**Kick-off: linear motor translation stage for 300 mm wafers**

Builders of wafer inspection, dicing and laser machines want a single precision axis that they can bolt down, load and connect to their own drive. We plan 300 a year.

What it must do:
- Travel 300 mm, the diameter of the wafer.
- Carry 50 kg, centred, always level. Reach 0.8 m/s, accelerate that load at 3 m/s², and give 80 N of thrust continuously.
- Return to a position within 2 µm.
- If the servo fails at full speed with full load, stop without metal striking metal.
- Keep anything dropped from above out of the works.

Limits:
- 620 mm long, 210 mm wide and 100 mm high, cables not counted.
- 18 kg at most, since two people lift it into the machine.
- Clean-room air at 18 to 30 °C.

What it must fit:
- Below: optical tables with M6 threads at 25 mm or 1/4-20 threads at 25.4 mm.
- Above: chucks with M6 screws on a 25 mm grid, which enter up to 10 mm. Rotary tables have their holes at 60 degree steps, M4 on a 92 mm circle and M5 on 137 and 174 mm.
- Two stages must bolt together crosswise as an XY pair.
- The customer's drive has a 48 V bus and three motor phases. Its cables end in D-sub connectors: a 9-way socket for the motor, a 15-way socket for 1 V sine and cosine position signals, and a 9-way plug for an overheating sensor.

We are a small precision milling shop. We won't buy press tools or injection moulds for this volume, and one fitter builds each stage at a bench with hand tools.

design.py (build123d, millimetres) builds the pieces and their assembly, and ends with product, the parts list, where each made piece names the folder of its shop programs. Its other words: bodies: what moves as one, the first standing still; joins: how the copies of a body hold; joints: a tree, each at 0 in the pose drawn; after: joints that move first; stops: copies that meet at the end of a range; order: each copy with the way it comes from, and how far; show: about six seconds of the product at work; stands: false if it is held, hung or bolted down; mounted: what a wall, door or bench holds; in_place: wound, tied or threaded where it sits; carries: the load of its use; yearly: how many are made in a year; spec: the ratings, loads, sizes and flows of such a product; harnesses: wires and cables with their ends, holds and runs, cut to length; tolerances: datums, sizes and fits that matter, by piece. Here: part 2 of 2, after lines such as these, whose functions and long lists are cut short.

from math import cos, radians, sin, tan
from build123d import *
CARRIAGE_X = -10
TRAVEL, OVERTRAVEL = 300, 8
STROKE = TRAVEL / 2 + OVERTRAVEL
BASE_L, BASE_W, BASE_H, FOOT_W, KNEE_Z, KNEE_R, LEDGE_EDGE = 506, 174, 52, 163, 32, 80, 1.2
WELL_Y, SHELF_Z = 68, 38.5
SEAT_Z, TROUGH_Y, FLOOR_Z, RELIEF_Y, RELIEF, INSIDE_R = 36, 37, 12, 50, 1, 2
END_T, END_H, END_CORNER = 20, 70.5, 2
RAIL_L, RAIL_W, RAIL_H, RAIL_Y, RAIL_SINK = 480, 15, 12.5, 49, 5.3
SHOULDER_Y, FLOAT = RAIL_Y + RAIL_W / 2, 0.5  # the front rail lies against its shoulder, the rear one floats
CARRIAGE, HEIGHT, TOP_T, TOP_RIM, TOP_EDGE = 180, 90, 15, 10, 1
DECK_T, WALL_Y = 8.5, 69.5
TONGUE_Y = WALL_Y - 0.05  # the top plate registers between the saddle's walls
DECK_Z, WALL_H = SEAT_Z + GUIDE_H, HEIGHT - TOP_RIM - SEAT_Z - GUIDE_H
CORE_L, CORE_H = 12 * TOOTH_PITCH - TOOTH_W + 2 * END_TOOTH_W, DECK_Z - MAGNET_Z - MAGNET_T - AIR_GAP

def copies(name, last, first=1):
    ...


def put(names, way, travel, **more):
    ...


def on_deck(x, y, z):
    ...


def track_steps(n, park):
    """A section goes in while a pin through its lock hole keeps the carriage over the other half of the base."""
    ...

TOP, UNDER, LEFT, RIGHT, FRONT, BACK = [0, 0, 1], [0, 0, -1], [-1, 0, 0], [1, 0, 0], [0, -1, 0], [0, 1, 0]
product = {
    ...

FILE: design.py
    "order": [
        {"put": ["Base-1"]},
        put(["Encoder scale-1"], TOP, 20),
        put(copies("Rail", 2), TOP, 40), put(copies("Rail screw", 16), TOP, 40),  # the rear rail is tightened once the saddle has aligned it
        put(copies("Ball block", 2), LEFT, 240), put(copies("Ball block", 4, 3), RIGHT, 260),
        {"group": "motor", "steps": [
            {"put": ["Motor core-1"]}, put(copies("Nut bar", 3), FRONT, 50), put(copies("Coil", 6), UNDER, 40),
            put(copies("Thermistor", 3), FRONT, 20), put(["Winding board-1"], FRONT, 20), {"put": ["Potting-1"], "in_place": "poured"}]},
        {"group": "head", "steps": [{"put": ["Readhead bracket-1"]}, put(["Readhead-1"], UNDER, 20), put(copies("Readhead screw", 2), TOP, 20)]},
        {"group": "saddle", "steps": [
            {"put": ["Saddle-1"]}, put(copies("Reference pin", 2), UNDER, 20), put(["@motor"], UNDER, 50), put(copies("Motor screw", 6), TOP, 30),
            put(["Earth washer-1"], UNDER, 30), put(["Earth screw-1"], UNDER, 30),
            put(["Motor cable clip-1", "Sensor cable clip-1"], UNDER, 50), put(copies("Clip screw", 2), UNDER, 50),
            put(["Motor connector-1", "Encoder connector-1", "Sensor connector-1"], FRONT, 30), put(["Connector panel-1"], FRONT, 30),
            put(copies("Jack post", 6), FRONT, 20), put(copies("Panel screw", 2), FRONT, 20)]},
        put(["@saddle"], TOP, 70), put(copies("Block screw", 16), TOP, 30),
        put(["@head"], TOP, 50), put(copies("Bracket screw", 2), TOP, 30),
        *track_steps(1, STROKE), *track_steps(2, -STROKE),
        *[step for n, out, inward in ((1, LEFT, RIGHT), (2, RIGHT, LEFT)) for step in (
            {"group": f"end {n}", "steps": [{"put": [f"End plate-{n}"]}, put([f"Bumper-{n}"], inward, 20)]},
            put([f"@end {n}"], out, 30), put(copies("End screw", 6 * n, 6 * n - 5), out, 40))],
        put(copies("Transport screw", 4), TOP, 40),
        put(["Cover-1"], TOP, 30), put(copies("Cover screw", 4), TOP, 20),
        put(copies("Plate key", 4), TOP, 30), put(["Top plate-1"], TOP, 30), put(copies("Top screw", 4), TOP, 30),
    ],
    "show": [{"move": {"travel": TRAVEL / 2 - CARRIAGE_X}, "seconds": 1.5}, {"move": {"travel": -TRAVEL / 2 - CARRIAGE_X}, "seconds": 2.5},
             {"move": {"travel": -70}, "seconds": 1}, {"move": {"travel": 0}, "seconds": 1}],
    "tolerances": {"Base": {"general": "ISO 2768-mK", "datums": [[0, WELL_Y, 0], [0, -SHOULDER_Y, SEAT_Z + 1]],
                            "features": [*[{"at": [0, s * RAIL_Y, SEAT_Z], "place": 0.02, "ra": 0.8} for s in (-1, 1)],
                                         {"at": [0, 0, FLOOR_Z], "place": 0.05}]},
                   "Saddle": {"general": "ISO 2768-mK", "datums": [[0, RAIL_Y, 0], [0, -WALL_Y, WALL_H - 2]],
                              "features": [{"at": [0, WALL_Y + 10, WALL_H], "place": 0.03}, {"at": [0, WALL_Y, WALL_H - 2], "place": 0.03}]},
                   "Top plate": {"general": "ISO 2768-mK", "datums": [[0, WALL_Y + 10, -TOP_RIM], [0, -TONGUE_Y, 2 - TOP_T]],
                                 "features": [{"at": [0, WALL_Y, 0], "place": 0.03}, {"at": [0, TONGUE_Y, 2 - TOP_T], "place": 0.03}]}},
    "carries": [{"on": ["Top plate-1"], "newtons": 600}],
    "stands": False, "mounted": ["Base-1"],  # bolted to a table, which takes the motor's recoil
    "spec": {
        "size": [BASE_L + 2 * END_T, None, HEIGHT], "grams": 15500, "range_c": [15, 35],
        "volts": 48, "watts": 120,  # the bus of the outside drive, which sends three phases, and 5 V for the encoder
        "mates": [["Top plate-1", "table holes M6", [CARRIAGE_X, 0, HEIGHT], TOP],
                  ["Base-1", "table holes M6", [0, 0, 0], UNDER]],  # eight clearance holes on that grid: the threads are the table's
        # 100 N is the continuous thrust and 210 N the peak; the travel includes the overtravel
        "work": [{"drive": "travel", "by": "motor", "out": "travel", "travel": 2 * STROKE, "newtons": 100, "rated": 210}],
        "loads": [{"on": "Top plate-1", "newtons": 600, "way": UNDER, "at": [CARRIAGE_X, 0, HEIGHT]},
                  {"on": "Motor core-1", "newtons": 1400, "way": UNDER, "at": on_deck(0, 0, -CORE_H)},  # the magnets' pull
                  {"joint": "travel", "newtons": 210}],
    },
}
